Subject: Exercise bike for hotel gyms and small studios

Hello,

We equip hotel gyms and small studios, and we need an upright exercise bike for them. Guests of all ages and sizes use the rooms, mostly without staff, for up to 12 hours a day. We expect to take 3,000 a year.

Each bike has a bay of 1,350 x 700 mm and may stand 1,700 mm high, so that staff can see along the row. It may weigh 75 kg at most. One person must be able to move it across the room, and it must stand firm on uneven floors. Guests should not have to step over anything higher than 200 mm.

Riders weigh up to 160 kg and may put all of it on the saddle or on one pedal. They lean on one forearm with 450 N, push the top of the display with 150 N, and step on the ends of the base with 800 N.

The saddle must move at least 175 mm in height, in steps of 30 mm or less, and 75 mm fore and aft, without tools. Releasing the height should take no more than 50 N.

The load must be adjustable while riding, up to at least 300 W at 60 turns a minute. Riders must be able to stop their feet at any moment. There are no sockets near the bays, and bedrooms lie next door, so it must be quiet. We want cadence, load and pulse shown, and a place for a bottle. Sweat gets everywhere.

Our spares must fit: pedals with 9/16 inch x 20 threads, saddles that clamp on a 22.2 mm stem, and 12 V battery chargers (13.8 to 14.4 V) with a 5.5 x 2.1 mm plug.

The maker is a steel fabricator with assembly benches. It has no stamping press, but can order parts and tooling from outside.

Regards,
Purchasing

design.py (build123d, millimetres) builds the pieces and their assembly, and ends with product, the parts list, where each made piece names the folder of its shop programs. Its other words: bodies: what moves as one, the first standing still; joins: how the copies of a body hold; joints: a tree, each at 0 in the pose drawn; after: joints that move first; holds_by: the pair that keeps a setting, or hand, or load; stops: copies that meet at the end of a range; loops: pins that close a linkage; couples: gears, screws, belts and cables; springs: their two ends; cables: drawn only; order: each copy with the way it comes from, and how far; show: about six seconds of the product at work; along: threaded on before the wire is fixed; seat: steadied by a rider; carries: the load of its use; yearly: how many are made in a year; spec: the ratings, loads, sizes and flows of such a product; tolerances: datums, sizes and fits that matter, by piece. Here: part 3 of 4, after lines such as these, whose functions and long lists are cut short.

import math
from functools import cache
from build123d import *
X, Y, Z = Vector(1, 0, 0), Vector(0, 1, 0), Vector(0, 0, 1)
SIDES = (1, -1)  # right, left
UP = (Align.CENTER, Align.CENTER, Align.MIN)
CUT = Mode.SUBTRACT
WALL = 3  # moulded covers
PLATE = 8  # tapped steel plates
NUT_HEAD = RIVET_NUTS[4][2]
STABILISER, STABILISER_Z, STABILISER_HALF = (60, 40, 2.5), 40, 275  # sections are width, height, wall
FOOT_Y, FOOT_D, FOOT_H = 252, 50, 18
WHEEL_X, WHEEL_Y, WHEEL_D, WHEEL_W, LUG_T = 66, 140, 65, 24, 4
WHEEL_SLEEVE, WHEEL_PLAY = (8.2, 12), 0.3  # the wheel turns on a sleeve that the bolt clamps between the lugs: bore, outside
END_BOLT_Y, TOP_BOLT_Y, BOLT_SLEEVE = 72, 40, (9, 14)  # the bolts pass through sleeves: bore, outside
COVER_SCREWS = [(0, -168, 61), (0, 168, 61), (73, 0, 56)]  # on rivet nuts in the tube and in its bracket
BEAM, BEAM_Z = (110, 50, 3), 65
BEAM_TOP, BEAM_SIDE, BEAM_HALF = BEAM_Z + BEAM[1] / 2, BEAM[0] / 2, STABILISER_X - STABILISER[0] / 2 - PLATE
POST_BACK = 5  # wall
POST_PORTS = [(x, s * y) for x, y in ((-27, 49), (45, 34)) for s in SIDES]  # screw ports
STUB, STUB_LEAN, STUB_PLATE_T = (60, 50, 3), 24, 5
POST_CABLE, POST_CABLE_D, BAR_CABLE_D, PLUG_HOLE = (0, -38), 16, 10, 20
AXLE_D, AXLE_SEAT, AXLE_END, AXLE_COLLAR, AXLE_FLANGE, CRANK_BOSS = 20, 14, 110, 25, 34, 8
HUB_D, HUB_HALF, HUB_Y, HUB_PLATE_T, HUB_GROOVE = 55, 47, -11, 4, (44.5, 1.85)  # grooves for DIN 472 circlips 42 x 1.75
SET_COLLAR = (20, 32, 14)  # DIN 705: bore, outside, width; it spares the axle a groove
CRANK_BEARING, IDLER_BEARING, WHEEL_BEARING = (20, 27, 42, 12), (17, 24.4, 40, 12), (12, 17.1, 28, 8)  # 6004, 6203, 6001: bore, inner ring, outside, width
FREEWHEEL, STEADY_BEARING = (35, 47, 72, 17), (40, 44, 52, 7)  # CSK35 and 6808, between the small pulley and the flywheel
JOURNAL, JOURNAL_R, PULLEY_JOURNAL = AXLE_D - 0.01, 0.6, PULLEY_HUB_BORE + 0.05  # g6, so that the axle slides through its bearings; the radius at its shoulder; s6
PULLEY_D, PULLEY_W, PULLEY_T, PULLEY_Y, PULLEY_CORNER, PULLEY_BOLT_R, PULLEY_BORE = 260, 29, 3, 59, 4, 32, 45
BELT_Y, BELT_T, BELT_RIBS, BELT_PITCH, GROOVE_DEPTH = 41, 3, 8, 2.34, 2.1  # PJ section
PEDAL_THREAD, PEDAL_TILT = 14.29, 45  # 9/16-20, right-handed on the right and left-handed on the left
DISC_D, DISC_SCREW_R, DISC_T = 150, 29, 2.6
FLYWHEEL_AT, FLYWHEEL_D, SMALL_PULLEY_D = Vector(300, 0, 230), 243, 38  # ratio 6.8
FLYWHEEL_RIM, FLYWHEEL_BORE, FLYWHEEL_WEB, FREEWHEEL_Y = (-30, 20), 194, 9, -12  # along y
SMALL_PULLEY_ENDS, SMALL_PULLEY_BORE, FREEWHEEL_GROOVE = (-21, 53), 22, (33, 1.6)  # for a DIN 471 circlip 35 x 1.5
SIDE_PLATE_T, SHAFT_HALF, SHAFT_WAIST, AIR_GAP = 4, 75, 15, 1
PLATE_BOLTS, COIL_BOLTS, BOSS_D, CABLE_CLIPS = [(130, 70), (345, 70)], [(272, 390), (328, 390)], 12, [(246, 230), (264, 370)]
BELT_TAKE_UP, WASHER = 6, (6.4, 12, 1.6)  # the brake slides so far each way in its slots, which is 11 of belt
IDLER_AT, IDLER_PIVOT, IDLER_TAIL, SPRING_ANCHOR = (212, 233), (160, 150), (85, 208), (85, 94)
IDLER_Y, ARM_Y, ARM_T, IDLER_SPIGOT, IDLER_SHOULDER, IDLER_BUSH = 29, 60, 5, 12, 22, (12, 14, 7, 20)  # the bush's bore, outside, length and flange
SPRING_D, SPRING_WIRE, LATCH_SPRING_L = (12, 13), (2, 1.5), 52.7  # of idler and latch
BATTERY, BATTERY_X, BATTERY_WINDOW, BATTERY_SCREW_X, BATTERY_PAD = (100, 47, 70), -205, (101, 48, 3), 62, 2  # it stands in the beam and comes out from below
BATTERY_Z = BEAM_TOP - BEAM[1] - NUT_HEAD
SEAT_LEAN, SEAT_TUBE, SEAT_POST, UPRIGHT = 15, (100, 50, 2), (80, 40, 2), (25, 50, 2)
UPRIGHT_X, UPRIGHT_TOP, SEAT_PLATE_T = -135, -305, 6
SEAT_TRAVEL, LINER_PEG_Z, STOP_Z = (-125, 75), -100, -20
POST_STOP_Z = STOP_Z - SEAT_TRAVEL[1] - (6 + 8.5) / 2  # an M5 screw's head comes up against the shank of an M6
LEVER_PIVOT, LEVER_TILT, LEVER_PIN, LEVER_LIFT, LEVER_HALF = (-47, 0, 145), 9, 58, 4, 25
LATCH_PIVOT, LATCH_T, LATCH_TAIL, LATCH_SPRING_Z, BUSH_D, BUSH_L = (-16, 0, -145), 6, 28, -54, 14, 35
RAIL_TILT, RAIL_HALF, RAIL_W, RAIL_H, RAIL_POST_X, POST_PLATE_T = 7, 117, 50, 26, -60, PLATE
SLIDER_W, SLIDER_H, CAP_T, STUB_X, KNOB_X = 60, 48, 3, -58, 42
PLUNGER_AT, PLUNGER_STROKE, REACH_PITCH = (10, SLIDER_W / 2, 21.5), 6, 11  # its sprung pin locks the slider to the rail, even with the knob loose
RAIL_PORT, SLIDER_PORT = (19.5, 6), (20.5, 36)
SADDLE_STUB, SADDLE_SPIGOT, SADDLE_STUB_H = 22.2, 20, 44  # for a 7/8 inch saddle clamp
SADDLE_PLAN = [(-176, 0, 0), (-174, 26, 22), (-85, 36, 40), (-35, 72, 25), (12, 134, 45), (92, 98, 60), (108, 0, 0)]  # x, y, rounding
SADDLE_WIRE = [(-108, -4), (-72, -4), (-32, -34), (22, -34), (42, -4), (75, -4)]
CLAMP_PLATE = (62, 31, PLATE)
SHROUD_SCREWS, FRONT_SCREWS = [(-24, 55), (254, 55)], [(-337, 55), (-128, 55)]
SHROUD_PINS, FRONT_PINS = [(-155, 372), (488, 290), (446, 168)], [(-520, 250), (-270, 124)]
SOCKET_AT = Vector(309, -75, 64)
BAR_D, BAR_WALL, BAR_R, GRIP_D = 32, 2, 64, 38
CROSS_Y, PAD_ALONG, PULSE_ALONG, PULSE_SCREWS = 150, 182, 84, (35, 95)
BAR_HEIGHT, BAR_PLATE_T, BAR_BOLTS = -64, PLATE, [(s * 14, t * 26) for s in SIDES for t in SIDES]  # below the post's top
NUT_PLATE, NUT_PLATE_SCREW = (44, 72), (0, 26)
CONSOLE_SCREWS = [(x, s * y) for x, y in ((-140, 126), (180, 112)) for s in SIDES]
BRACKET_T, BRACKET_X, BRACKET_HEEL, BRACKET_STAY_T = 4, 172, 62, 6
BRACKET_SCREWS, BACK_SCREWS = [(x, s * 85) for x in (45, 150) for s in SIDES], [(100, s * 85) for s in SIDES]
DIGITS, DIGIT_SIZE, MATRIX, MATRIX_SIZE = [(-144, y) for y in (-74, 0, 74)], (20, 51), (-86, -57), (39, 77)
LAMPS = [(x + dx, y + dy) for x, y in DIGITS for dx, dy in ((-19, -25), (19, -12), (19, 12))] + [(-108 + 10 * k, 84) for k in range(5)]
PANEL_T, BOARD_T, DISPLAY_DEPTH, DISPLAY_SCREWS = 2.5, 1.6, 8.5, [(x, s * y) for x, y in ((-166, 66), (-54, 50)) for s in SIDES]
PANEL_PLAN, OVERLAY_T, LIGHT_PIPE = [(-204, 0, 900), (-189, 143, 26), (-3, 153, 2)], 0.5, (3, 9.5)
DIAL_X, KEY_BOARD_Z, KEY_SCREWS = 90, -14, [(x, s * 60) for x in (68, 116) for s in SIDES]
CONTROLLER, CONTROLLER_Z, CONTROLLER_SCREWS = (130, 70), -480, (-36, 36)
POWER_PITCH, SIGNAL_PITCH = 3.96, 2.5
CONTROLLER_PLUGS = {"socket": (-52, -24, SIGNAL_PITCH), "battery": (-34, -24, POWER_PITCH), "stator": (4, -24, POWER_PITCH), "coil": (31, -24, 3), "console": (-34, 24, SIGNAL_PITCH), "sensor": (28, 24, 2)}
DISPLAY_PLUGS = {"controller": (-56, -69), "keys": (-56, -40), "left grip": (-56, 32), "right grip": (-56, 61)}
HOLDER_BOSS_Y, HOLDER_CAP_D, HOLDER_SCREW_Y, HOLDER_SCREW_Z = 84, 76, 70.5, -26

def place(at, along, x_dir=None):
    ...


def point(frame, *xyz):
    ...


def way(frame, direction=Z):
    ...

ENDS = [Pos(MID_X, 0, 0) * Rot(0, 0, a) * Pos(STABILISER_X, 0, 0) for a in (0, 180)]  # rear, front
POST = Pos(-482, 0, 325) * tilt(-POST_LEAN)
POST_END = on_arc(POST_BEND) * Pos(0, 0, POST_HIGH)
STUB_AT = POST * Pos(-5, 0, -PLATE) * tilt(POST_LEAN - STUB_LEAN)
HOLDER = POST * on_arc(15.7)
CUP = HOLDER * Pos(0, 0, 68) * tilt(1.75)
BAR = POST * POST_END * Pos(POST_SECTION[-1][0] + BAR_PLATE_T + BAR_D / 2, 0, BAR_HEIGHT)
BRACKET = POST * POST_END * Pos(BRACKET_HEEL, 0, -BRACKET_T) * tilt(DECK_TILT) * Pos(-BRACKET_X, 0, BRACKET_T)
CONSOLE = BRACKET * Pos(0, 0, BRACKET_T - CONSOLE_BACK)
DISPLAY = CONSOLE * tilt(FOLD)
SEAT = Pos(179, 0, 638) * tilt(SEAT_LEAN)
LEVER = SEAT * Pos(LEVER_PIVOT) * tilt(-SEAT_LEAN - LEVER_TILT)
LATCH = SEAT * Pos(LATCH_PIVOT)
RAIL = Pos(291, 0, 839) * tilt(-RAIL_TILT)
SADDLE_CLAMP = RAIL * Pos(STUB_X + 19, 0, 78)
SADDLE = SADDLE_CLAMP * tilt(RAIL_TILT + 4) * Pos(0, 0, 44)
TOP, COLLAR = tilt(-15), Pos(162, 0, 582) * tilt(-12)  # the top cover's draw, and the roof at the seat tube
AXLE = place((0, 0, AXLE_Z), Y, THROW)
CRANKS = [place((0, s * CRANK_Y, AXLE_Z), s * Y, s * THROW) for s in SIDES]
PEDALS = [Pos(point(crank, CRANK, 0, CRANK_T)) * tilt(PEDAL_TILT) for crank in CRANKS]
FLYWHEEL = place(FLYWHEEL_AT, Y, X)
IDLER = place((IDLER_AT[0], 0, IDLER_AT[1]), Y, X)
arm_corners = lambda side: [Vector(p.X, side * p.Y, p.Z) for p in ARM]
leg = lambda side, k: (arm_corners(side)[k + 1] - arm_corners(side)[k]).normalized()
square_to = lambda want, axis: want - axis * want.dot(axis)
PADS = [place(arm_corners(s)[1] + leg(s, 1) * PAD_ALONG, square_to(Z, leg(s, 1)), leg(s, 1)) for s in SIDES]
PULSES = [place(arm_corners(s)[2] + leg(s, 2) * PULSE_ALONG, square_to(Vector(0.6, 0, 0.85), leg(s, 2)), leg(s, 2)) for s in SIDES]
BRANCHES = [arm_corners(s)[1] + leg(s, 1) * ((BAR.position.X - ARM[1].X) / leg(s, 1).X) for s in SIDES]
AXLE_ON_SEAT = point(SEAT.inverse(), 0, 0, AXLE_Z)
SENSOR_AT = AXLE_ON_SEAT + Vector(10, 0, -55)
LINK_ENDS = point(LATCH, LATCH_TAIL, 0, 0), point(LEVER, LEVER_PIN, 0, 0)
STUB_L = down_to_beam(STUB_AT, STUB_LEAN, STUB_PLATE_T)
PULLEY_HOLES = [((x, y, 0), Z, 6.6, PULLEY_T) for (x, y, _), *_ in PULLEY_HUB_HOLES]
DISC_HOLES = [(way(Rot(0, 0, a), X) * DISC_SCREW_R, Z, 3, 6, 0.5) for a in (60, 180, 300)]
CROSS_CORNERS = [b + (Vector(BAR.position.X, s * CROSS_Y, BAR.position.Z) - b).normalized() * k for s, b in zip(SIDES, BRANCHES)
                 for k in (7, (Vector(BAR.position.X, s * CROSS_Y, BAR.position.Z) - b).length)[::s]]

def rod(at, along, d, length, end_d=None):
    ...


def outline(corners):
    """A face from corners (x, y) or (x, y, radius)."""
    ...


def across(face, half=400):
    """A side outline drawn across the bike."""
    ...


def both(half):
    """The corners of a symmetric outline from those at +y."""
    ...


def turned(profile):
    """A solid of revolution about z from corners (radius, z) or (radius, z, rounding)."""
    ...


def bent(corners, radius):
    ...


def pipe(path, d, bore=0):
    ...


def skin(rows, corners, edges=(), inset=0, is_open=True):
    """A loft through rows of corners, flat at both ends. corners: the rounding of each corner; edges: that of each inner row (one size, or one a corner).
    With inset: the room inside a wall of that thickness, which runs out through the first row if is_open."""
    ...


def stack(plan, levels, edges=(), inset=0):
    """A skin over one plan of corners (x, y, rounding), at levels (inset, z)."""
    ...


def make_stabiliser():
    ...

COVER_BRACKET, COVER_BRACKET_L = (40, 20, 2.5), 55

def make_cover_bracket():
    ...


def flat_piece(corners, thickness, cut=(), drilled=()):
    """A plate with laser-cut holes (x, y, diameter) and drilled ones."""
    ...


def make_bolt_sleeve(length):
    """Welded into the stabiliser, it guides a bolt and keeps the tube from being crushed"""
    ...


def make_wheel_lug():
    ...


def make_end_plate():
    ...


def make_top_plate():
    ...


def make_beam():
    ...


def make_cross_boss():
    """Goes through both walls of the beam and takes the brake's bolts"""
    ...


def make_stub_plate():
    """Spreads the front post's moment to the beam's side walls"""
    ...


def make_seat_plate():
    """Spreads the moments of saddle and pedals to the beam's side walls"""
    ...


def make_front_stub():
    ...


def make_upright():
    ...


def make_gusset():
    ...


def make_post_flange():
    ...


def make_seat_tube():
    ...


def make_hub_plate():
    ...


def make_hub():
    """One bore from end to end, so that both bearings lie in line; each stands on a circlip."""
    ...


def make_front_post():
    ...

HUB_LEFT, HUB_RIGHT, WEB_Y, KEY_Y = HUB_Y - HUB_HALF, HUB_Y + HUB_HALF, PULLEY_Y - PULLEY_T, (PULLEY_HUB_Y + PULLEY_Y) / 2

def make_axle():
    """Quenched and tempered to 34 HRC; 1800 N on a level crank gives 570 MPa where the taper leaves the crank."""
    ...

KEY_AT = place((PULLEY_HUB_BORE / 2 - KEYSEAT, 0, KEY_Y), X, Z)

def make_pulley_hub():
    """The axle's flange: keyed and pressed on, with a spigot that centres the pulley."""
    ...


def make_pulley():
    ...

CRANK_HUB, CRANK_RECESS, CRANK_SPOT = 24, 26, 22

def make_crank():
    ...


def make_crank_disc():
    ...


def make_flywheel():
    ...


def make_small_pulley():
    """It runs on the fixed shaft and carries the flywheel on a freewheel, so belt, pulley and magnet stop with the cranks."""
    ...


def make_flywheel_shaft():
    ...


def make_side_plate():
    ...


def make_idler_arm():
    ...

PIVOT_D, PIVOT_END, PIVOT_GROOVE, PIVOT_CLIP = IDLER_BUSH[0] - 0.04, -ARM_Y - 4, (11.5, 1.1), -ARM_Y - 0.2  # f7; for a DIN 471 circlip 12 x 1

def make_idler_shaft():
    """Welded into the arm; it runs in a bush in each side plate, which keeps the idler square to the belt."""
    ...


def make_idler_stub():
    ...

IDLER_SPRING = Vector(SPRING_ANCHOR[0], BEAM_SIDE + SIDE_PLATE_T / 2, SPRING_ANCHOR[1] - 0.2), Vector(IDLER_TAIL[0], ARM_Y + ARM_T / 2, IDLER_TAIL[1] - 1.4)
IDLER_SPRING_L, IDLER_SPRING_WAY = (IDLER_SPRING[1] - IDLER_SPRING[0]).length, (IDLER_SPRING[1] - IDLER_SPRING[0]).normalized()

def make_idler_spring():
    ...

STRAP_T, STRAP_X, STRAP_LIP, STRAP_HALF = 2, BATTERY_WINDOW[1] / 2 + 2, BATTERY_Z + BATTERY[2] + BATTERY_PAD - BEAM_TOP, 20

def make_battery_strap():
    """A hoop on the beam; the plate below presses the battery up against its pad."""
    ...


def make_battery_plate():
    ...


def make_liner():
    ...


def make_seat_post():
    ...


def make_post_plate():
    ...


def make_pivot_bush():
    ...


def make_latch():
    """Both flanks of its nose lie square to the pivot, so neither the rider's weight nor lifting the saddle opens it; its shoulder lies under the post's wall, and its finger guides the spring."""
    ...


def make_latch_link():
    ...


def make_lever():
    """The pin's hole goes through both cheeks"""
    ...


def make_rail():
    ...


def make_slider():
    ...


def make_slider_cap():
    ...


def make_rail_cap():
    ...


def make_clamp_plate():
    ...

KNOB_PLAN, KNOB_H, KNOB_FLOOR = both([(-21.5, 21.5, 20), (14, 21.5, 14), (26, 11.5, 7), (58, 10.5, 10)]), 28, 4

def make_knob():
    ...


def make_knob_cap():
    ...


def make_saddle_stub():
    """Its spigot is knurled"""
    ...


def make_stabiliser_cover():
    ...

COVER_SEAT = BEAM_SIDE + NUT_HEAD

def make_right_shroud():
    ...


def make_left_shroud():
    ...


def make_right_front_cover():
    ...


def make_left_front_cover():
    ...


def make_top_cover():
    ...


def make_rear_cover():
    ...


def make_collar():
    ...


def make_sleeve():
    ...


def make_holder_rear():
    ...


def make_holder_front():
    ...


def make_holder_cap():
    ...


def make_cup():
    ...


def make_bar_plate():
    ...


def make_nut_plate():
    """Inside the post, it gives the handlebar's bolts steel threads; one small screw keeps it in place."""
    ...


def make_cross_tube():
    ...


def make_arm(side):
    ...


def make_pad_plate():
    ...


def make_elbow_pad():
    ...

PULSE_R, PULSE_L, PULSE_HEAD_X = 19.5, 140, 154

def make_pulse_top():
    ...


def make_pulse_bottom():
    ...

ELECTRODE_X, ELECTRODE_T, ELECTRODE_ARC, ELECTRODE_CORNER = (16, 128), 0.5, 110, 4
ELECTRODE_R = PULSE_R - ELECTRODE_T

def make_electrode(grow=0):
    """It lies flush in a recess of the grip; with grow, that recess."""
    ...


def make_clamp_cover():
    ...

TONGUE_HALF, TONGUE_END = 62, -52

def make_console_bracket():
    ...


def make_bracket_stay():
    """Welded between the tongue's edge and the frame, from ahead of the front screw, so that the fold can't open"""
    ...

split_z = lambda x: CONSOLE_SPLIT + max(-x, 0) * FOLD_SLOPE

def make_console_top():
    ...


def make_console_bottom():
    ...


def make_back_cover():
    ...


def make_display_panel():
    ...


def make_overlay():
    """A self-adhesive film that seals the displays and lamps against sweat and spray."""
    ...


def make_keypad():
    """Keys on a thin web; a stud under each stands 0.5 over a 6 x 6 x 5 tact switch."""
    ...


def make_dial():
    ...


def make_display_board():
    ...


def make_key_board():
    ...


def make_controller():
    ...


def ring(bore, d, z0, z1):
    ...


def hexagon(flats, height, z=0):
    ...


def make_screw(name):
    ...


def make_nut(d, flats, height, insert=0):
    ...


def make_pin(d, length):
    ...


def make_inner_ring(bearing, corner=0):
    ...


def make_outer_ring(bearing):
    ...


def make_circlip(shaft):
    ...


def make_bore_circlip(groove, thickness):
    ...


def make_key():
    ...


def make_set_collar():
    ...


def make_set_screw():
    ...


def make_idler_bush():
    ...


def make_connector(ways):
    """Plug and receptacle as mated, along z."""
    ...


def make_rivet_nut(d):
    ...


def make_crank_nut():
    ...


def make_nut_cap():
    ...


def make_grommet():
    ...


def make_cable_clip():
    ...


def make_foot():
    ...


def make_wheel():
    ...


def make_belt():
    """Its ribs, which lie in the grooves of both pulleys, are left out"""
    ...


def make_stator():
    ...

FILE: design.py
def make_brake_coil():
    with BuildPart() as coil:
        add(Pos(0, -5, 0) * across(outline([(FLYWHEEL_AT.X + x, z) for x, z in ((-42, 335), (42, 335), (42, 400), (-42, 400))]), 20))
        add(Pos(0, -5, 0) * across(outline([(FLYWHEEL_AT.X + x, z, 4) for x, z in ((-26, 358), (26, 358), (26, 382), (-26, 382))]), 34))
        add([rod((x, -BEAM_SIDE, z), Y, 12, BEAM[0]) for x, z in COIL_BOLTS])
        add([rod(FLYWHEEL_AT - 50 * Y, Y, FLYWHEEL_D + 2 * AIR_GAP, 100)] + [rod((x, s * BEAM_SIDE, z), -s * Y, 6, 15) for x, z in COIL_BOLTS for s in SIDES], mode=CUT)
    return coil.part

def make_battery():
    with BuildPart() as battery:
        Box(*BATTERY, align=UP)
        fillet(battery.edges().filter_by(Axis.Z), 2)
        with Locations(*[(s * 38, 0, BATTERY[2]) for s in SIDES]):
            Box(0.8, 4.8, 14)
    return battery.part


def make_pedal_spindle():
    with BuildPart() as spindle:
        add(turned([(0, -13), (PEDAL_THREAD / 2, -13), (PEDAL_THREAD / 2, 0), (9, 0), (9, 16), (6, 16), (6, 126), (8, 126), (8, 132), (0, 132)]))
        with Locations(*[(s * 10, 0, 8) for s in SIDES]):
            Box(5, 20, 10, mode=CUT)  # flats for a 15 mm spanner
    return spindle.part

def make_pedal(side):
    arch = lambda t: Face(Wire([Edge.make_bezier((21 + t, 0), (2 + t, 150 - 1.4 * t), (112 - t, 112 - 1.4 * t), (135 - t, 0)), *Wire.make_polygon([(135 - t, 0), (135 - t, -34 - t), (21 + t, -34 - t), (21 + t, 0)], close=False).edges()]))
    with BuildPart() as pedal:
        add(Solid.extrude(Plane.YZ.offset(-40) * arch(0).cut(arch(3), outline([(0, -50), (100, -50), (100, -6), (0, -6)])), 90 * X))  # strap
        add(across(outline([(17, -40), (41, -40), (26, 45, 40), (36, 75, 20), (26, 110), (-18, 110), (-24, 75, 20), (2, 45, 40)])), mode=Mode.INTERSECT)
        add(stack([(-66, 26, 22), (0, 18, 30), (66, 26, 22), (62, 126, 30), (0, 134, 30), (-62, 126, 30)], [(12, -14), (0, 4), (1, 16), (6, 16.5)], [6, 3]))
        add([stack([(x, 42, 2), (x + 6, 76, 25), (x, 110, 2), (x + 11, 76, 25)], [(0, 15), (0.01, 19)]) for x in range(-50, 50, 22)])  # tread
        add([rod((0, 16.3, 0), Y, 28, 127), Solid.make_box(30, 12, 16, Plane((12, 128, -40)))])  # bearing tube and buckle
        add([rod((0, 0, 0), Y, 12.1, 130), rod((0, 125.8, 0), Y, 17, 7)], mode=CUT)
    return pedal.part if side > 0 else Part() + pedal.part.solid().mirror(Plane.XZ)


SADDLE_PAN, SADDLE_PAN_T = both([(-160, 17, 12), (-80, 26, 60), (18, 112, 35), (88, 78, 40)]), 4

def make_saddle_pad():
    plan = both(SADDLE_PLAN)
    row = lambda nose, tail, narrow, z: [(x + nose * max(-x - 60, 0) / 116 - tail * max(x, 0) / 108, y * narrow, z) for x, y, _ in plan]
    with BuildPart() as pad:
        add(skin([row(0, 0, 1, 0), row(26, 4, 0.95, 43), row(52, 26, 0.66, 47)], [c[2] for c in plan], [24]))
        add(stack(both([(-78, 10, 8), (140, 38, 0)]), [(0, 51), (7, 39)]), mode=CUT)  # relief channel
        extrude(outline(SADDLE_PAN), SADDLE_PAN_T, mode=CUT)
    return pad.part


def make_saddle_pan():
    return flat_piece(SADDLE_PAN, SADDLE_PAN_T)


SADDLE_RAIL_D, SADDLE_RAIL_R, SADDLE_RAIL_Y = 8, 20, 22  # standard saddle rails, 44 apart


def make_saddle_rail():
    with BuildPart() as rail:
        add(pipe(bent([(x, 0, z) for x, z in SADDLE_WIRE], SADDLE_RAIL_R), SADDLE_RAIL_D))
    return rail.part


def make_saddle_clamp():
    with BuildPart() as clamp:
        add([rod((-19, 0, -12), Z, 27, 24), rod((0, SADDLE_RAIL_D / 2 - SADDLE_RAIL_Y, 0), Y, 32, 2 * SADDLE_RAIL_Y - SADDLE_RAIL_D), rod((0, -SADDLE_RAIL_Y - 14, 0), Y, 8, 2 * SADDLE_RAIL_Y + 28)])
        add(rod((-19, 0, -20), Z, SADDLE_STUB, 40), mode=CUT)
    return clamp.part


def make_clamp_cheek():
    with BuildPart() as cheek:
        r = SADDLE_RAIL_D / 2
        add([rod((0, 0, -r), Z, 32, r + 7, 30), hexagon(13, 7, 7)])
        add([rod((0, 0, -r), Z, 8, 20), Solid.make_box(40, 2 * r, 2 * r, Plane((-20, 10 - r, -r)))], mode=CUT)
    return cheek.part


def make_reach_plunger():
    """Its spring, which lies round the pin's stem, is left out"""
    return Part() + turned([(2.1, -4.5), (4, -4.5), (4, 5), (6.5, 5), (6.5, 13), (1.3, 13), (1.3, 3 + PLUNGER_STROKE), (2.1, 3 + PLUNGER_STROKE)])


def make_reach_pin():
    return Part() + turned([(0, -9), (1.5, -9), (2, -8.5), (2, 3), (1.2, 3), (1.2, 13), (8, 13, 1), (8, 27, 2), (0, 27)])


def make_grip(side, front):
    tip, knee, heel, _ = arm_corners(side)
    corners = [tip, knee, knee + leg(side, 1) * 70] if front else [heel - leg(side, 1) * PULSE_ALONG, heel, heel + leg(side, 2) * PULSE_ALONG]
    return Part() + pipe(bent(corners, BAR_R), GRIP_D, BAR_D)


def make_end_plug():
    r = BAR_D / 2 - BAR_WALL + 0.04
    return Part() + turned([(0, 4), (GRIP_D / 2, 3.5, 2), (GRIP_D / 2, 0), (r, 0), (r, -13), (r - 1, -14), (12, -14), (12, 0), (0, 0)])


def make_display(size, grid, dot):
    with BuildPart() as module:
        Box(*size, DISPLAY_DEPTH + PANEL_T, align=UP)
        with Locations((0, 0, DISPLAY_DEPTH + PANEL_T)), GridLocations(size[0] / grid[0], size[1] / grid[1], *grid):
            Box(*dot, 0.6, mode=CUT)
    return module.part


def make_encoder_body():
    with BuildPart() as body:
        Box(12, 13.2, 6.5, align=UP)
        Cylinder(3.5, 13.5, align=UP)
        add(rod((0, 0, 3.5), Z, 5.1, 10), mode=CUT)
    return body.part


def make_encoder_shaft():
    return Part() + turned([(0, 4), (2.5, 4), (2.5, 14), (3, 14), (3, 26.5), (0, 26.5)]).cut(Solid.make_box(8, 1, 7, Plane((-4, -0.5, 19.5))))


def make_socket():
    return Part() + turned([(0, -13), (3.25, -13), (3.25, -8), (4, -8), (4, 0), (5, 0), (5, 2), (2.85, 2), (2.85, -7), (0, -7)])


def disc(d, height):
    return Part() + rod((0, 0, 0), Z, d, height)


# ---------------------------------------------------------------- where the copies stand

FRONT = ENDS[1]
ON_SIDE = Rot(90, 0, 0)  # a flat piece's x and y become x and z; its thickness runs to the left
side_on = lambda right_face: Pos(0, right_face, 0) * ON_SIDE
out_at = lambda x, y, z: place((x, y, z), math.copysign(1, y) * Y)
END_VIEW = place((0, 0, 0), X, Y)
WHEELS = [FRONT * place((WHEEL_X, s * WHEEL_Y, STABILISER_Z), Y, X) for s in SIDES]
LUG_FACE = WHEEL_W / 2 + 0.5
FEET = [end * Pos(0, s * FOOT_Y, 0) for end in ENDS for s in SIDES]
PULLEY = AXLE * Pos(0, 0, PULLEY_Y) * Rot(180, 0, 0)
CRANK_BEARINGS = [AXLE * Pos(0, 0, z) for z in (HUB_RIGHT - CRANK_BEARING[3], HUB_LEFT)]
WHEEL_BEARINGS = [FLYWHEEL * Pos(0, 0, z) for z in (SMALL_PULLEY_ENDS[1] - WHEEL_BEARING[3], SMALL_PULLEY_ENDS[0])]
FREEWHEEL_AT, STEADY_AT = FLYWHEEL * Pos(0, 0, FREEWHEEL_Y), FLYWHEEL * Pos(0, 0, FLYWHEEL_RIM[1] - STEADY_BEARING[3])
SET_COLLAR_AT = AXLE * Pos(0, 0, HUB_LEFT - SET_COLLAR[2])
SET_SCREW = SET_COLLAR_AT * place((JOURNAL / 2 + 8, 0, SET_COLLAR[2] / 2), X)
IDLER_BEARINGS = [IDLER * Pos(0, 0, IDLER_Y + k * IDLER_BEARING[3]) for k in (1, 0)]
PIVOT = place((IDLER_PIVOT[0], 0, IDLER_PIVOT[1]), Y)
LATCH_SPRING = point(LATCH, 0, 0, LATCH_SPRING_Z), point(LATCH, 52.7, 0, LATCH_SPRING_Z)
CONTROLLER_AT = SEAT * place((0, -SEAT_TUBE[1] / 2 - NUT_HEAD - 5, CONTROLLER_Z), -Y, Z)
KNOB = RAIL * Pos(KNOB_X, 0, SLIDER_H)
PLUNGER = RAIL * place(PLUNGER_AT, Y)
RAIL_ENDS = [RAIL * place((e * RAIL_HALF, 0, 0), e * X, e * Y) for e in SIDES]
CHEEKS = [SADDLE * place((0, s * SADDLE_RAIL_Y, -44), s * Y, -s * X) for s in SIDES]
HORN_TIPS = [place(arm_corners(s)[0], -leg(s, 0)) for s in SIDES]
HOLDER_CAPS = [HOLDER * out_at(0, s * HOLDER_BOSS_Y, 0) for s in SIDES]
ENCODER = CONSOLE * Pos(DIAL_X, 0, KEY_BOARD_Z)
DISPLAY_FACE = DISPLAY * Pos(0, 0, -DISPLAY_DEPTH)
FLIP = Rot(180, 0, 0)
END_SLEEVES = [end * place((STABILISER[2] - STABILISER[0] / 2, s * END_BOLT_Y, STABILISER_Z), X) for end in ENDS for s in SIDES]
UNDER_SLEEVES = [end * place((0, s * TOP_BOLT_Y, STABILISER_Z + STABILISER[1] / 2 - STABILISER[2]), -Z) for end in ENDS for s in SIDES]
STOP_NUT = SEAT * place((-SEAT_TUBE[0] / 2, 0, STOP_Z), -X)
POST_FACE = BAR * Pos(-BAR_D / 2 - BAR_PLATE_T, 0, 0) * END_VIEW
CONSOLE_PLUG, GRIP_PLUGS = POST * POST_END * Pos(8, 0, -25), [BAR * place((-60, s * 6, 0), -X, Z) for s in SIDES]  # tucked into the post

SCREWS = {  # name: standard, places; those in the drive, brake, seat and handlebar have a locking patch
    "End bolt": ("ISO4017 M8x70", [sleeve * Pos(0, 0, STABILISER[0]) for sleeve in END_SLEEVES]),
    "Under bolt": ("ISO4017 M8x50", [sleeve * Pos(0, 0, STABILISER[1]) for sleeve in UNDER_SLEEVES]),
    "Wheel bolt": ("ISO4017 M8x45", [wheel * Pos(0, 0, LUG_FACE + LUG_T) for wheel in WHEELS]),
    "Cover screw": ("ISO7045 M5x16", [end * Pos(x, y, z + WALL) for end in ENDS for x, y, z in COVER_SCREWS]),
    "Pulley bolt": ("ISO4017 M6x16", [PULLEY * place(at, -Z) for at, *_ in PULLEY_HOLES]),
    "Brake bolt": ("ISO4017 M6x16", [out_at(x, s * (BEAM_SIDE + SIDE_PLATE_T + t), z) for s in SIDES for spots, t in ((PLATE_BOLTS, WASHER[2]), (COIL_BOLTS, 0)) for x, z in spots]),
    "Disc screw": ("ISO7045 M3x6", [crank * place(at - DISC_T * Z, -Z) for crank in CRANKS for at, *_ in DISC_HOLES]),
    "Battery screw": ("ISO7045 M5x16", [place((BATTERY_X + s * BATTERY_SCREW_X, 0, BATTERY_Z - STRAP_T), -Z) for s in SIDES]),
    "Controller screw": ("ISO7045 M4x20", [CONTROLLER_AT * Pos(x, 0, BOARD_T) for x in CONTROLLER_SCREWS]),
    "Post bolt": ("ISO4017 M8x25", [POST * place((x, y, -PLATE), -Z) for x, y in POST_PORTS]),
    "Bracket bolt": ("ISO7380 M8x25", [POST * POST_END * Pos(x, y, BRACKET_T) for x, y in POST_PORTS]),
    "Bar bolt": ("ISO7380 M8x25", [BAR * place((-BAR_D / 2, y, z), X) for y, z in BAR_BOLTS]),
    "Nut plate screw": ("ISO7380 M4x16", [POST_FACE * Pos(*NUT_PLATE_SCREW)]),
    "Stop screw": ("ISO7380 M6x14", [STOP_NUT * Pos(0, 0, 5)]),
    "Post stop": ("ISO4762 M5x16", [SEAT * place((-SEAT_POST[0] / 2 - NUT_HEAD, 0, POST_STOP_Z), -X)]),
    "Shroud screw": ("ISO7045 M4x16", [out_at(x, s * (COVER_SEAT + WALL), z) for s in SIDES for x, z in SHROUD_SCREWS + FRONT_SCREWS]),
    "Holder screw": ("TAPPING 4.2x16", [HOLDER * place((-WALL, s * HOLDER_SCREW_Y, HOLDER_SCREW_Z), -X) for s in SIDES]),
    "Mount screw": ("TAPPING 4.2x16", [BRACKET * place((x, y, 0), -Z) for x, y in BRACKET_SCREWS]),
    "Console screw": ("TAPPING 4.2x13", [CONSOLE * place((x, y, split_z(x) - WALL), -Z) for x, y in CONSOLE_SCREWS]),
    "Back screw": ("ISO7045 M4x8", [BRACKET * place((x, y, -WALL), -Z) for x, y in BACK_SCREWS]),
    "Board screw": ("TAPPING 2.9x8", [DISPLAY_FACE * place((x, y, -BOARD_T), -Z) for x, y in DISPLAY_SCREWS] + [CONSOLE * place((x, y, KEY_BOARD_Z - BOARD_T), -Z) for x, y in KEY_SCREWS]),
    "Pulse screw": ("TAPPING 2.9x25", [pulse * place((x, 0, -18), -Z) for pulse in PULSES for x in PULSE_SCREWS]),
    "Link screw": ("ISO7380 M6x16", [LATCH * place((LATCH_TAIL, LATCH_T / 2 + 2.4, 0), Y)]),
    "Lever bolt": ("ISO7380 M6x60", [LEVER * place((0, -LEVER_HALF - 0.2, 0), -Y)]),
    "Rail bolt": ("ISO4762 M8x16", [RAIL * Pos(RAIL_POST_X + s * 20, 0, 8) for s in SIDES]),
    "Knob bolt": ("ISO4017 M8x40", [KNOB * Pos(0, 0, KNOB_FLOOR)]),
    "Cap screw": ("ISO7380 M5x12", [end * Pos(s * y, z, CAP_T) for end in RAIL_ENDS for y, z in (RAIL_PORT, SLIDER_PORT) for s in SIDES]),
}

# Under these screws, pressed flat: name, bore, outside, thickness. Lock washers (DIN 127 B) where the grip is short, wave washers (DIN 137 B) on plastic that creeps
SPRING_WASHERS = {"Pulley bolt": ("Pulley lock washer", 6.1, 11.8, 1.6), "Brake bolt": ("Brake lock washer", 6.1, 11.8, 1.6), "Bracket bolt": ("Bracket lock washer", 8.1, 14.8, 2),
                  "Cover screw": ("Cover spring washer", 5.3, 10, 0.5), "Shroud screw": ("Shroud spring washer", 4.3, 9, 0.5), "Back screw": ("Back spring washer", 4.3, 9, 0.5)}


def copies(piece, *places):
    return [at * piece for at in places]


def rivet_nuts(d, name, depth):
    """One under each screw of a name, so far below its head."""
    return copies(make_rivet_nut(d), *(at * Pos(0, 0, -depth) * FLIP for at in SCREWS[name][1]))


def screws(name):
    lift = Pos(0, 0, SPRING_WASHERS[name][-1] if name in SPRING_WASHERS else 0)
    return copies(make_screw(SCREWS[name][0]), *(at * lift for at in SCREWS[name][1]))


def spring_washers(name):
    _, bore, d, thickness = SPRING_WASHERS[name]
    return copies(ring(bore, d, 0, thickness), *SCREWS[name][1])


if __name__ == "__main__":
    assembly = Compound(children=[
        Pos(0, 0, BEAM_Z) * make_beam(),  # Beam-1
        *copies(make_end_plate(), *(end * Pos(-STABILISER[0] / 2 - PLATE, 0, 0) * END_VIEW for end in ENDS)),  # End plate
        *copies(make_top_plate(), *(end * Pos(0, 0, STABILISER_Z + STABILISER[1] / 2) for end in ENDS)),  # Top plate
        *copies(make_cross_boss(), *(place((x, 0, z), Y) for x, z in PLATE_BOLTS)),  # Cross boss
        Pos(0, 0, BEAM_TOP) * make_stub_plate(),  # Stub plate-1
        Pos(0, 0, BEAM_TOP) * make_seat_plate(),  # Seat plate-1
        STUB_AT * make_front_stub(),  # Front stub-1
        Pos(point(STUB_AT, STUB[0] / 2, 0, -STUB_L - STUB[0] / 2 * math.tan(math.radians(STUB_LEAN)))) * side_on(PLATE / 2) * make_gusset(),  # Gusset-1
        POST * Pos(0, 0, -PLATE) * make_post_flange(),  # Post flange-1
        SEAT * make_seat_tube(),  # Seat tube-1
        STOP_NUT * make_nut(6, 11, 5),  # Stop nut-1
        SEAT * Pos(UPRIGHT_X, 0, UPRIGHT_TOP) * make_upright(),  # Upright-1
        *copies(make_hub_plate(), *(SEAT * side_on(y) for y in (SEAT_TUBE[1] / 2 + HUB_PLATE_T, -SEAT_TUBE[1] / 2))),  # Hub plate
        AXLE * Pos(0, 0, HUB_Y) * make_hub(),  # Hub-1
        *rivet_nuts(4, "Shroud screw", WALL + NUT_HEAD) + rivet_nuts(4, "Controller screw", BOARD_T + 5 + NUT_HEAD),  # Rivet nut M4
        *rivet_nuts(5, "Cover screw", WALL + NUT_HEAD) + rivet_nuts(5, "Battery screw", STRAP_T + NUT_HEAD) + rivet_nuts(5, "Post stop", NUT_HEAD),  # Rivet nut M5
        POST * Pos(*POST_CABLE, -PLATE) * make_grommet(),  # Grommet-1

        *copies(make_stabiliser(), *(end * Pos(0, 0, STABILISER_Z) for end in ENDS)),  # Stabiliser
        *copies(make_cover_bracket(), *(end * Pos(STABILISER[0] / 2, 0, COVER_SCREWS[2][2] - NUT_HEAD - COVER_BRACKET[1] / 2) for end in ENDS)),  # Cover bracket
        *copies(make_bolt_sleeve(STABILISER[0]), *END_SLEEVES),  # End sleeve
        *copies(make_bolt_sleeve(STABILISER[1]), *UNDER_SLEEVES),  # Under sleeve
        *copies(make_wheel_lug(), *(wheel * Pos(0, 0, z) for wheel in WHEELS for z in (LUG_FACE, -LUG_FACE - LUG_T))),  # Wheel lug
        *copies(make_wheel(), *WHEELS),  # Wheel
        *copies(ring(*WHEEL_SLEEVE, -LUG_FACE, LUG_FACE), *WHEELS),  # Wheel sleeve
        *screws("Wheel bolt"),  # Wheel bolt
        *copies(make_nut(8, 13, 6.8, 2.4), *(wheel * FLIP * Pos(0, 0, LUG_FACE + LUG_T) for wheel in WHEELS)),  # Lock nut M8
        *copies(make_rivet_nut(10), *(foot * Pos(0, 0, STABILISER_Z - STABILISER[1] / 2) for foot in FEET)),  # Rivet nut M10
        *copies(make_foot(), *FEET),  # Foot
        *screws("End bolt"),  # End bolt
        *screws("Under bolt"),  # Under bolt
        *copies(make_stabiliser_cover(), *ENDS),  # Stabiliser cover
        *spring_washers("Cover screw"),  # Cover spring washer
        *screws("Cover screw"),  # Cover screw

        *copies(make_bore_circlip(HUB_GROOVE[0], 1.75), *(AXLE * Pos(0, 0, HUB_Y) * flip * Pos(0, 0, HUB_HALF - CRANK_BEARING[3] - 1.75) for flip in (Pos(), FLIP))),  # Hub circlip

        *copies(make_outer_ring(CRANK_BEARING), *CRANK_BEARINGS),  # Crank bearing outer
        *copies(make_inner_ring(CRANK_BEARING, JOURNAL_R), *CRANK_BEARINGS),  # Crank bearing inner
        AXLE * make_axle(),  # Axle-1
        AXLE * KEY_AT * make_key(),  # Pulley key-1
        AXLE * Pos(0, 0, WEB_Y) * make_pulley_hub(),  # Pulley hub-1
        SET_COLLAR_AT * make_set_collar(),  # Set collar-1
        SET_SCREW * make_set_screw(),  # Set screw-1
        PULLEY * make_pulley(),  # Pulley-1
        *spring_washers("Pulley bolt"),  # Pulley lock washer
        *screws("Pulley bolt"),  # Pulley bolt
        PULLEY * Pos(0, (SENSOR_AT - AXLE_ON_SEAT).length, PULLEY_T) * disc(12, 3),  # Magnet-1
        SEAT * place(SENSOR_AT + 19 * Y, Y) * disc(8, 30),  # Cadence sensor-1
        SEAT * place(SENSOR_AT + (SEAT_TUBE[1] / 2 + HUB_PLATE_T) * Y, Y) * make_nut(8, 13, 4),  # Sensor nut-1
        CRANKS[0] * make_crank(),  # Right crank-1
        CRANKS[1] * make_crank(),  # Left crank-1
        *copies(make_crank_disc(), *CRANKS),  # Crank disc
        *screws("Disc screw"),  # Disc screw
        *copies(make_crank_nut(), *(crank * Pos(0, 0, AXLE_SEAT) for crank in CRANKS)),  # Crank nut
        *copies(make_nut_cap(), *(crank * Pos(0, 0, CRANK_HUB) for crank in CRANKS)),  # Nut cap
        PEDALS[0] * Rot(-90, 0, 0) * make_pedal_spindle(),  # Right spindle-1
        PEDALS[1] * Rot(90, 0, 0) * make_pedal_spindle(),  # Left spindle-1
        PEDALS[0] * make_pedal(1),  # Right pedal-1
        PEDALS[1] * make_pedal(-1),  # Left pedal-1
        Pos(0, BELT_Y, 0) * make_belt(),  # Belt-1

        *copies(make_side_plate(), side_on(BEAM_SIDE + SIDE_PLATE_T), side_on(-BEAM_SIDE)),  # Side plate
        *spring_washers("Brake bolt"),  # Brake lock washer
        *screws("Brake bolt"),  # Brake bolt
        *copies(ring(*WASHER[:2], 0, WASHER[2]), *(out_at(x, s * (BEAM_SIDE + SIDE_PLATE_T), z) for s in SIDES for x, z in PLATE_BOLTS)),  # Brake washer
        *copies(make_cable_clip(), *(place((x, -BEAM_SIDE, z), Y, X) for x, z in CABLE_CLIPS)),  # Cable clip
        FLYWHEEL * make_flywheel(),  # Flywheel-1
        FLYWHEEL * make_small_pulley(),  # Small pulley-1
        FREEWHEEL_AT * make_outer_ring(FREEWHEEL),  # Freewheel outer-1
        FREEWHEEL_AT * make_inner_ring(FREEWHEEL),  # Freewheel inner-1
        FREEWHEEL_AT * Pos(0, 0, -1.55) * make_circlip(FREEWHEEL[0]),  # Freewheel circlip-1
        STEADY_AT * make_outer_ring(STEADY_BEARING),  # Steady bearing outer-1
        STEADY_AT * make_inner_ring(STEADY_BEARING),  # Steady bearing inner-1
        FLYWHEEL * make_flywheel_shaft(),  # Flywheel shaft-1
        *copies(make_outer_ring(WHEEL_BEARING), *WHEEL_BEARINGS),  # Flywheel bearing outer
        *copies(make_inner_ring(WHEEL_BEARING), *WHEEL_BEARINGS),  # Flywheel bearing inner
        FLYWHEEL * ring(12.1, 16, SMALL_PULLEY_ENDS[1], BEAM_SIDE),  # Spacer ring-1
        *copies(make_nut(12, 18, 10.8, 3.6), *(out_at(FLYWHEEL_AT.X, s * (BEAM_SIDE + SIDE_PLATE_T), FLYWHEEL_AT.Z) for s in SIDES)),  # Shaft nut
        FLYWHEEL * ring(FLYWHEEL_BORE - 18, FLYWHEEL_BORE - 0.1, -22, 0),  # Magnet ring-1
        FLYWHEEL * make_stator(),  # Stator-1
        Pos() * make_brake_coil(),  # Brake coil-1
        side_on(ARM_Y + ARM_T) * make_idler_arm(),  # Idler arm-1
        IDLER * make_idler_stub(),  # Idler stub-1
        *copies(make_outer_ring(IDLER_BEARING), *IDLER_BEARINGS),  # Idler bearing outer
        *copies(make_inner_ring(IDLER_BEARING), *IDLER_BEARINGS),  # Idler bearing inner
        IDLER * Pos(0, 0, IDLER_Y - 1.05) * make_circlip(IDLER_BEARING[0]),  # Idler circlip-1
        PIVOT * make_idler_shaft(),  # Idler shaft-1
        *copies(make_idler_bush(), *(out_at(IDLER_PIVOT[0], s * (BEAM_SIDE + SIDE_PLATE_T), IDLER_PIVOT[1]) for s in SIDES)),  # Idler bush
        PIVOT * Pos(0, 0, PIVOT_CLIP - 1.05) * make_circlip(IDLER_BUSH[0]),  # Pivot circlip-1
        place(IDLER_SPRING[0], IDLER_SPRING_WAY, square_to(Y, IDLER_SPRING_WAY)) * make_idler_spring(),  # Idler spring-1
        Pos(BATTERY_X, 0, BATTERY_Z) * make_battery(),  # Battery-1
        Pos(BATTERY_X, 0, BEAM_TOP + STRAP_LIP) * Rot(0, 0, 90) * make_battery_strap(),  # Battery strap-1
        Pos(BATTERY_X, 0, BATTERY_Z + BATTERY[2]) * Box(2 * STRAP_HALF, 2 * STRAP_HALF, BATTERY_PAD, align=UP),  # Battery pad-1
        Pos(BATTERY_X, 0, BATTERY_Z - STRAP_T) * make_battery_plate(),  # Battery plate-1
        *screws("Battery screw"),  # Battery screw
        CONTROLLER_AT * make_controller(),  # Controller-1
        *copies(ring(4.2, 8, 0, 5), *(CONTROLLER_AT * Pos(x, 0, -5) for x in CONTROLLER_SCREWS)),  # Board spacer
        *screws("Controller screw"),  # Controller screw
        place(SOCKET_AT, -Y) * make_socket(),  # Socket-1
        place(SOCKET_AT + 4 * Y, Y) * make_nut(8, 13, 4),  # Socket nut-1

        Pos() * make_right_shroud(),  # Right shroud-1
        Pos() * make_left_shroud(),  # Left shroud-1
        Pos() * make_right_front_cover(),  # Right front cover-1
        Pos() * make_left_front_cover(),  # Left front cover-1
        *copies(make_pin(6, 26), *(place((x, -13, z), Y) for x, z in SHROUD_PINS + FRONT_PINS)),  # Cover pin
        *spring_washers("Shroud screw"),  # Shroud spring washer
        *screws("Shroud screw"),  # Shroud screw
        Pos() * make_rear_cover(),  # Rear cover-1
        TOP * make_top_cover(),  # Top cover-1
        SEAT * make_collar(),  # Collar-1

        *copies(make_liner(), SEAT, SEAT * Rot(0, 0, 180)),  # Liner
        SEAT * make_seat_post(),  # Seat post-1
        *screws("Post stop"),  # Post stop
        *screws("Stop screw"),  # Stop screw
        RAIL * Pos(RAIL_POST_X, 0, -POST_PLATE_T) * make_post_plate(),  # Post plate-1
        *copies(make_pivot_bush(), LEVER * ON_SIDE, LATCH * ON_SIDE),  # Pivot bush
        LATCH * side_on(LATCH_T / 2) * make_latch(),  # Latch-1
        LATCH * place((0, -20, 0), Y) * make_pin(6, 40),  # Latch pin-1
        place(LINK_ENDS[0] + (LATCH_T / 2 + 0.2) * Y, Y, LINK_ENDS[1] - LINK_ENDS[0]) * make_latch_link(),  # Latch link-1
        *screws("Link screw"),  # Link screw
        *copies(make_nut(6, 10, 5.2, 1.8), LATCH * place((LATCH_TAIL, -LATCH_T / 2, 0), -Y), LEVER * place((0, LEVER_HALF, 0), Y)),  # Lock nut M6
        place(LATCH_SPRING[0], way(SEAT, X)) * ring(SPRING_D[1] - 2 * SPRING_WIRE[1], SPRING_D[1], 0, LATCH_SPRING_L),  # Latch spring-1
        LEVER * make_lever(),  # Lever-1
        *screws("Lever bolt"),  # Lever bolt
        LEVER * place((LEVER_PIN, -25, 0), Y) * make_pin(6, 50),  # Lever pin-1
        RAIL * make_rail(),  # Rail-1
        *screws("Rail bolt"),  # Rail bolt
        RAIL * make_slider(),  # Slider-1
        PLUNGER * make_reach_plunger(),  # Reach plunger-1
        PLUNGER * make_reach_pin(),  # Reach pin-1
        PLUNGER * make_nut(8, 13, 4),  # Plunger nut-1
        *copies(make_rail_cap(), *RAIL_ENDS),  # Rail cap
        *copies(make_slider_cap(), *RAIL_ENDS),  # Slider cap
        *screws("Cap screw"),  # Cap screw
        RAIL * Pos(KNOB_X, 0, 20 - CLAMP_PLATE[2]) * make_clamp_plate(),  # Clamp plate-1
        KNOB * make_knob(),  # Knob-1
        *screws("Knob bolt"),  # Knob bolt
        KNOB * Pos(0, 0, KNOB_H) * make_knob_cap(),  # Knob cap-1
        RAIL * Pos(STUB_X, 0, SLIDER_H) * make_saddle_stub(),  # Saddle stub-1
        SADDLE_CLAMP * make_saddle_clamp(),  # Saddle clamp-1
        *copies(make_clamp_cheek(), *CHEEKS),  # Clamp cheek
        *copies(make_saddle_rail(), *(SADDLE * Pos(0, s * SADDLE_RAIL_Y, 0) for s in SIDES)),  # Saddle rail
        SADDLE * make_saddle_pan(),  # Saddle pan-1
        SADDLE * make_saddle_pad(),  # Saddle pad-1

        POST * make_front_post(),  # Front post-1
        *screws("Post bolt"),  # Post bolt
        POST * make_sleeve(),  # Sleeve-1
        HOLDER * make_holder_rear(),  # Holder rear-1
        HOLDER * make_holder_front(),  # Holder front-1
        *screws("Holder screw"),  # Holder screw
        *copies(make_holder_cap(), *HOLDER_CAPS),  # Holder cap
        CUP * make_cup(),  # Cup-1
        POST_FACE * make_bar_plate(),  # Bar plate-1
        POST_FACE * Pos(0, 0, -POST_BACK - PLATE) * make_nut_plate(),  # Nut plate-1
        *screws("Nut plate screw"),  # Nut plate screw
        CONSOLE_PLUG * make_connector(4),  # Console plug-1
        *copies(make_connector(3), *GRIP_PLUGS),  # Grip plug
        *screws("Bar bolt"),  # Bar bolt
        BAR * Pos(2 - BAR_D / 2, 0, 0) * END_VIEW * ring(8, BAR_CABLE_D + 0.04, -20, 0),  # Cable bush-1
        Pos() * make_cross_tube(),  # Cross tube-1
        Pos() * make_arm(1),  # Right arm-1
        Pos() * make_arm(-1),  # Left arm-1
        Pos() * make_grip(1, True),  # Right horn grip-1
        Pos() * make_grip(-1, True),  # Left horn grip-1
        Pos() * make_grip(1, False),  # Right heel grip-1
        Pos() * make_grip(-1, False),  # Left heel grip-1
        *copies(make_end_plug(), *HORN_TIPS),  # End plug
        *copies(make_pad_plate(), *(pad * Pos(0, 0, BAR_D / 2) for pad in PADS)),  # Pad plate

        *copies(make_elbow_pad(), *(pad * Pos(0, 0, BAR_D / 2) for pad in PADS)),  # Elbow pad
        *copies(make_pulse_top(), *PULSES),  # Pulse top
        *copies(make_pulse_bottom(), *(pulse * FLIP for pulse in PULSES)),  # Pulse bottom
        *screws("Pulse screw"),  # Pulse screw
        *copies(make_electrode(), *PULSES),  # Electrode
        *copies(disc(39, 1), *(pulse * Pos(PULSE_HEAD_X, 0, 21) for pulse in PULSES)),  # Level button
        BAR * make_clamp_cover(),  # Clamp cover-1

        BRACKET * make_console_bracket(),  # Console bracket-1
        *copies(make_bracket_stay(), *(BRACKET * side_on(y) for y in (TONGUE_HALF + BRACKET_STAY_T, -TONGUE_HALF))),  # Bracket stay
        *spring_washers("Bracket bolt"),  # Bracket lock washer
        *screws("Bracket bolt"),  # Bracket bolt
        CONSOLE * make_console_bottom(),  # Console bottom-1
        CONSOLE * make_console_top(),  # Console top-1
        *screws("Console screw"),  # Console screw
        *screws("Mount screw"),  # Mount screw
        CONSOLE * make_back_cover(),  # Back cover-1
        *spring_washers("Back screw"),  # Back spring washer
        *screws("Back screw"),  # Back screw
        DISPLAY * make_display_panel(),  # Display panel-1
        *copies(disc(*LIGHT_PIPE), *(DISPLAY * Pos(x, y, PANEL_T - LIGHT_PIPE[1]) for x, y in LAMPS)),  # Light pipe
        DISPLAY * Pos(0, 0, PANEL_T) * make_overlay(),  # Overlay-1
        DISPLAY_FACE * Pos(0, 0, -BOARD_T) * make_display_board(),  # Display board-1
        *copies(make_display(DIGIT_SIZE, (1, 4), (14, 8)), *(DISPLAY_FACE * Pos(*at) for at in DIGITS)),  # Digit display

        DISPLAY_FACE * Pos(*MATRIX) * make_display(MATRIX_SIZE, (8, 16), (3.5, 3.5)),  # Matrix display-1
        CONSOLE * Pos(0, 0, KEY_BOARD_Z - BOARD_T) * make_key_board(),  # Key board-1
        *screws("Board screw"),  # Board screw
        CONSOLE * make_keypad(),  # Keypad-1
        ENCODER * make_encoder_body(),  # Encoder body-1
        ENCODER * make_encoder_shaft(),  # Encoder shaft-1
        CONSOLE * Pos(DIAL_X, 0, 0) * make_dial(),  # Dial-1
    ])


# ---------------------------------------------------------------- the product

def made(material, finish, *names):
    return {name: {"folder": name.lower().replace(" ", "_"), "material": material, "finish": finish} for name in names}


def bought(what, finish, material, grams, *names, **more):
    return {name: {"bought": what, "finish": finish, "material": material, "grams": grams, **more} for name in names}


def each(name, *numbers):
    return [f"{name}-{n}" for n in numbers]


def put(names, direction, travel, **more):
    return {"put": [n if n[0] == "@" or n[-1].isdigit() and "-" in n else n + "-1" for n in ([names] if isinstance(names, str) else names)], "from": direction, "travel": travel, **more}


def drive(name, *numbers, travel=None):
    """Screws that go in the same way."""
    standard, places = SCREWS[name]
    return put(each(name, *numbers), way(places[numbers[0] - 1]), travel or float(standard.split("x")[1]) + 5)


def drive_on_washers(name, *numbers, travel=None):
    step = drive(name, *numbers, travel=travel)
    return {**step, "put": each(SPRING_WASHERS[name][0], *numbers)}, step


def group(name, first, *steps):
    return {"group": name, "steps": [{"put": [first]}, *steps]}


def joined(kind, *chains):
    """Each chain names a copy, then those that are joined to it."""
    return [[*(n if "-" in n else n + "-1" for n in (first, other)), kind] for first, *others in chains for other in others]


def hinge(name, on, at, axis=Y, **more):
    return {"name": name, "type": "hinge", "on": on, "moves": name, "at": at, "axis": axis, **more}


def cable(d, colour, *stations):
    return {"d": d, "finish": f"{colour} plastic", "through": [["frame", Vector(at), Vector(direction)] for at, direction in stations]}


def station(frame, at, direction):
    return point(frame, *at), way(frame, direction)


def controller_pin(plug, pin):
    x, y, pitch = CONTROLLER_PLUGS[plug]
    return station(CONTROLLER_AT, (x + pin * pitch, y, BOARD_T), -Z)


def leads(plug, colours, starts, way_out, *via):
    """A part's leads, side by side from its terminals to their pins on the controller."""
    return [cable(2, colour, (start, way_out), *((Vector(at) + 2.5 * pin * Z, direction) for at, direction in via), controller_pin(plug, pin)) for pin, (colour, start) in enumerate(zip(colours, starts))]


def through_clip(n):
    x, z = CABLE_CLIPS[n]
    return [((x + 7 * s, 4 - BEAM_SIDE, z - 2.5), -X) for s in SIDES]


def into_console(plug, y, pin=0):
    """From the post's top through the bracket to a plug under the display board."""
    x0, y0 = DISPLAY_PLUGS[plug][0], DISPLAY_PLUGS[plug][1] + pin * SIGNAL_PITCH
    return [station(POST * POST_END, (8, y, 0), Z), station(CONSOLE, (105, y, -32), -X), station(CONSOLE, (0, y0, -22), -X), station(DISPLAY_FACE, (x0, y0, -BOARD_T), Z)]


def grip_cables(side, plug):
    """The button's two cores and the electrode's screened lead run inside the handlebar, in a braided sleeve that is left out"""
    pulse, (_, knee, heel, _), branch, corner = PULSES[side < 0], arm_corners(side), BRANCHES[side < 0], CROSS_CORNERS[1 if side > 0 else 2]
    down = (corner - branch).normalized()
    run = lambda k, pin: [station(pulse, (110, 10 * k, 0), -X), station(pulse, (20, 10 * k, 0), -X), (heel + leg(side, 2) * 60 + 3 * k * X, -leg(side, 2)),
                          *((at + 3 * k * Z, -leg(side, 1)) for at in (heel - leg(side, 1) * 60, branch + leg(side, 1) * 40)), (branch + leg(side, 1) * 12 + 2 * k * X, down - leg(side, 1)), (branch + down * 22 + 2 * k * X, down),
                          (corner - down * 30 + 3 * k * X, down), (corner - side * 30 * Y + 3 * k * X, -side * Y), *(station(BAR, (x, side * 1.5, 2 * k), -X) for x in (-14, -34)),
                          *(station(GRIP_PLUGS[side < 0], (2 * k, 0, z), Z) for z in (-13, 13)), *into_console(plug, side * (8 + 2 * k), pin)]
    ends = ("red", (PULSE_HEAD_X, 2, 21), 1), ("black", (PULSE_HEAD_X, -2, 21), -1), ("grey", (ELECTRODE_X[1] - 4, 0, ELECTRODE_R), 0.6)
    return [cable(1.6, colour, station(pulse, at, -Z), *run(k, pin)) for pin, (colour, at, k) in enumerate(ends)]


def thread(male, d, pitch, start, length, along=Z):
    return {"male": male, "d": d, "pitch": pitch, "from": start, "to": start + along * length}


STEEL, PAINT, GREY, BLACK = "mild steel S235", "#4a4d52 paint", "#c9cacc plastic", "#2b2c2e plastic"
SEAT_UP, RAIL_UP, RAIL_BACK, DECK_UP = way(SEAT), way(RAIL), way(RAIL, X), way(CONSOLE)
PAIR = ("red", "black")

product = {
    "name": "Upright exercise bike",
    "yearly": 3000,
    "pieces": {
        **made(STEEL, PAINT, "End plate", "Top plate", "Cross boss", "Gusset", "Post flange", "Hub", "Stabiliser", "Cover bracket", "Wheel lug",
               "End sleeve", "Under sleeve", "Battery strap", "Bar plate", "Cross tube", "Right arm", "Left arm", "Pad plate", "Console bracket", "Bracket stay"),
        **made(STEEL, "zinc steel", "Side plate", "Idler arm", "Idler stub", "Idler shaft", "Battery plate", "Nut plate", "Latch link", "Clamp plate", "Pivot bush", "Post plate"),
        **made("structural steel S355", "zinc steel", "Latch", "Seat post"),
        **made("structural steel S355", PAINT, "Beam", "Stub plate", "Seat plate", "Front stub", "Seat tube", "Upright", "Hub plate"),
        **made("steel DC01", "zinc steel", "Pulley"),
        **made("alloy steel 42CrMo4", "blackened steel", "Axle"),
        **made("steel C45", "blackened steel", "Pulley hub", "Small pulley"),
        **made("steel C45", "zinc steel", "Flywheel shaft", "Saddle stub"),
        **made("steel C45", "chrome", "Right crank", "Left crank"),
        **made("cast iron", "blackened steel", "Flywheel"),
        **made("spring steel", "blackened steel", "Idler spring", "Latch spring"),
        **made("stainless steel 304", "stainless steel", "Electrode"),
        **made("aluminium 6063-T6", "#c9cacc paint", "Front post"),
        **made("aluminium 6063-T6", "aluminium", "Rail", "Slider"),
        **made("ABS", GREY, "Stabiliser cover", "Right shroud", "Left shroud", "Right front cover", "Left front cover", "Rear cover", "Top cover", "Sleeve", "Crank disc", "Holder rear", "Holder front",
               "Holder cap", "Clamp cover", "Console top", "Console bottom", "Back cover", "Display panel", "Pulse top", "Pulse bottom", "Knob cap", "Dial"),
        **made("PP", GREY, "Cup", "Slider cap"),
        **made("TPE", GREY, "Collar"),
        **made("PA6-GF30", GREY, "Lever", "Knob", "Rail cap"),
        **made("acetal (POM)", BLACK, "Liner"),
        **made("foam", "#9a9b9e plastic", "Elbow pad"),
        **made("PC", "clear", "Overlay"),
        **made("silicone", "white plastic", "Keypad"),
        **made("FR4", "green plastic", "Controller", "Display board", "Key board"),
        **{name: {"bought": standard, "finish": "zinc flake"} for name, (standard, _) in SCREWS.items()},  # against sweat
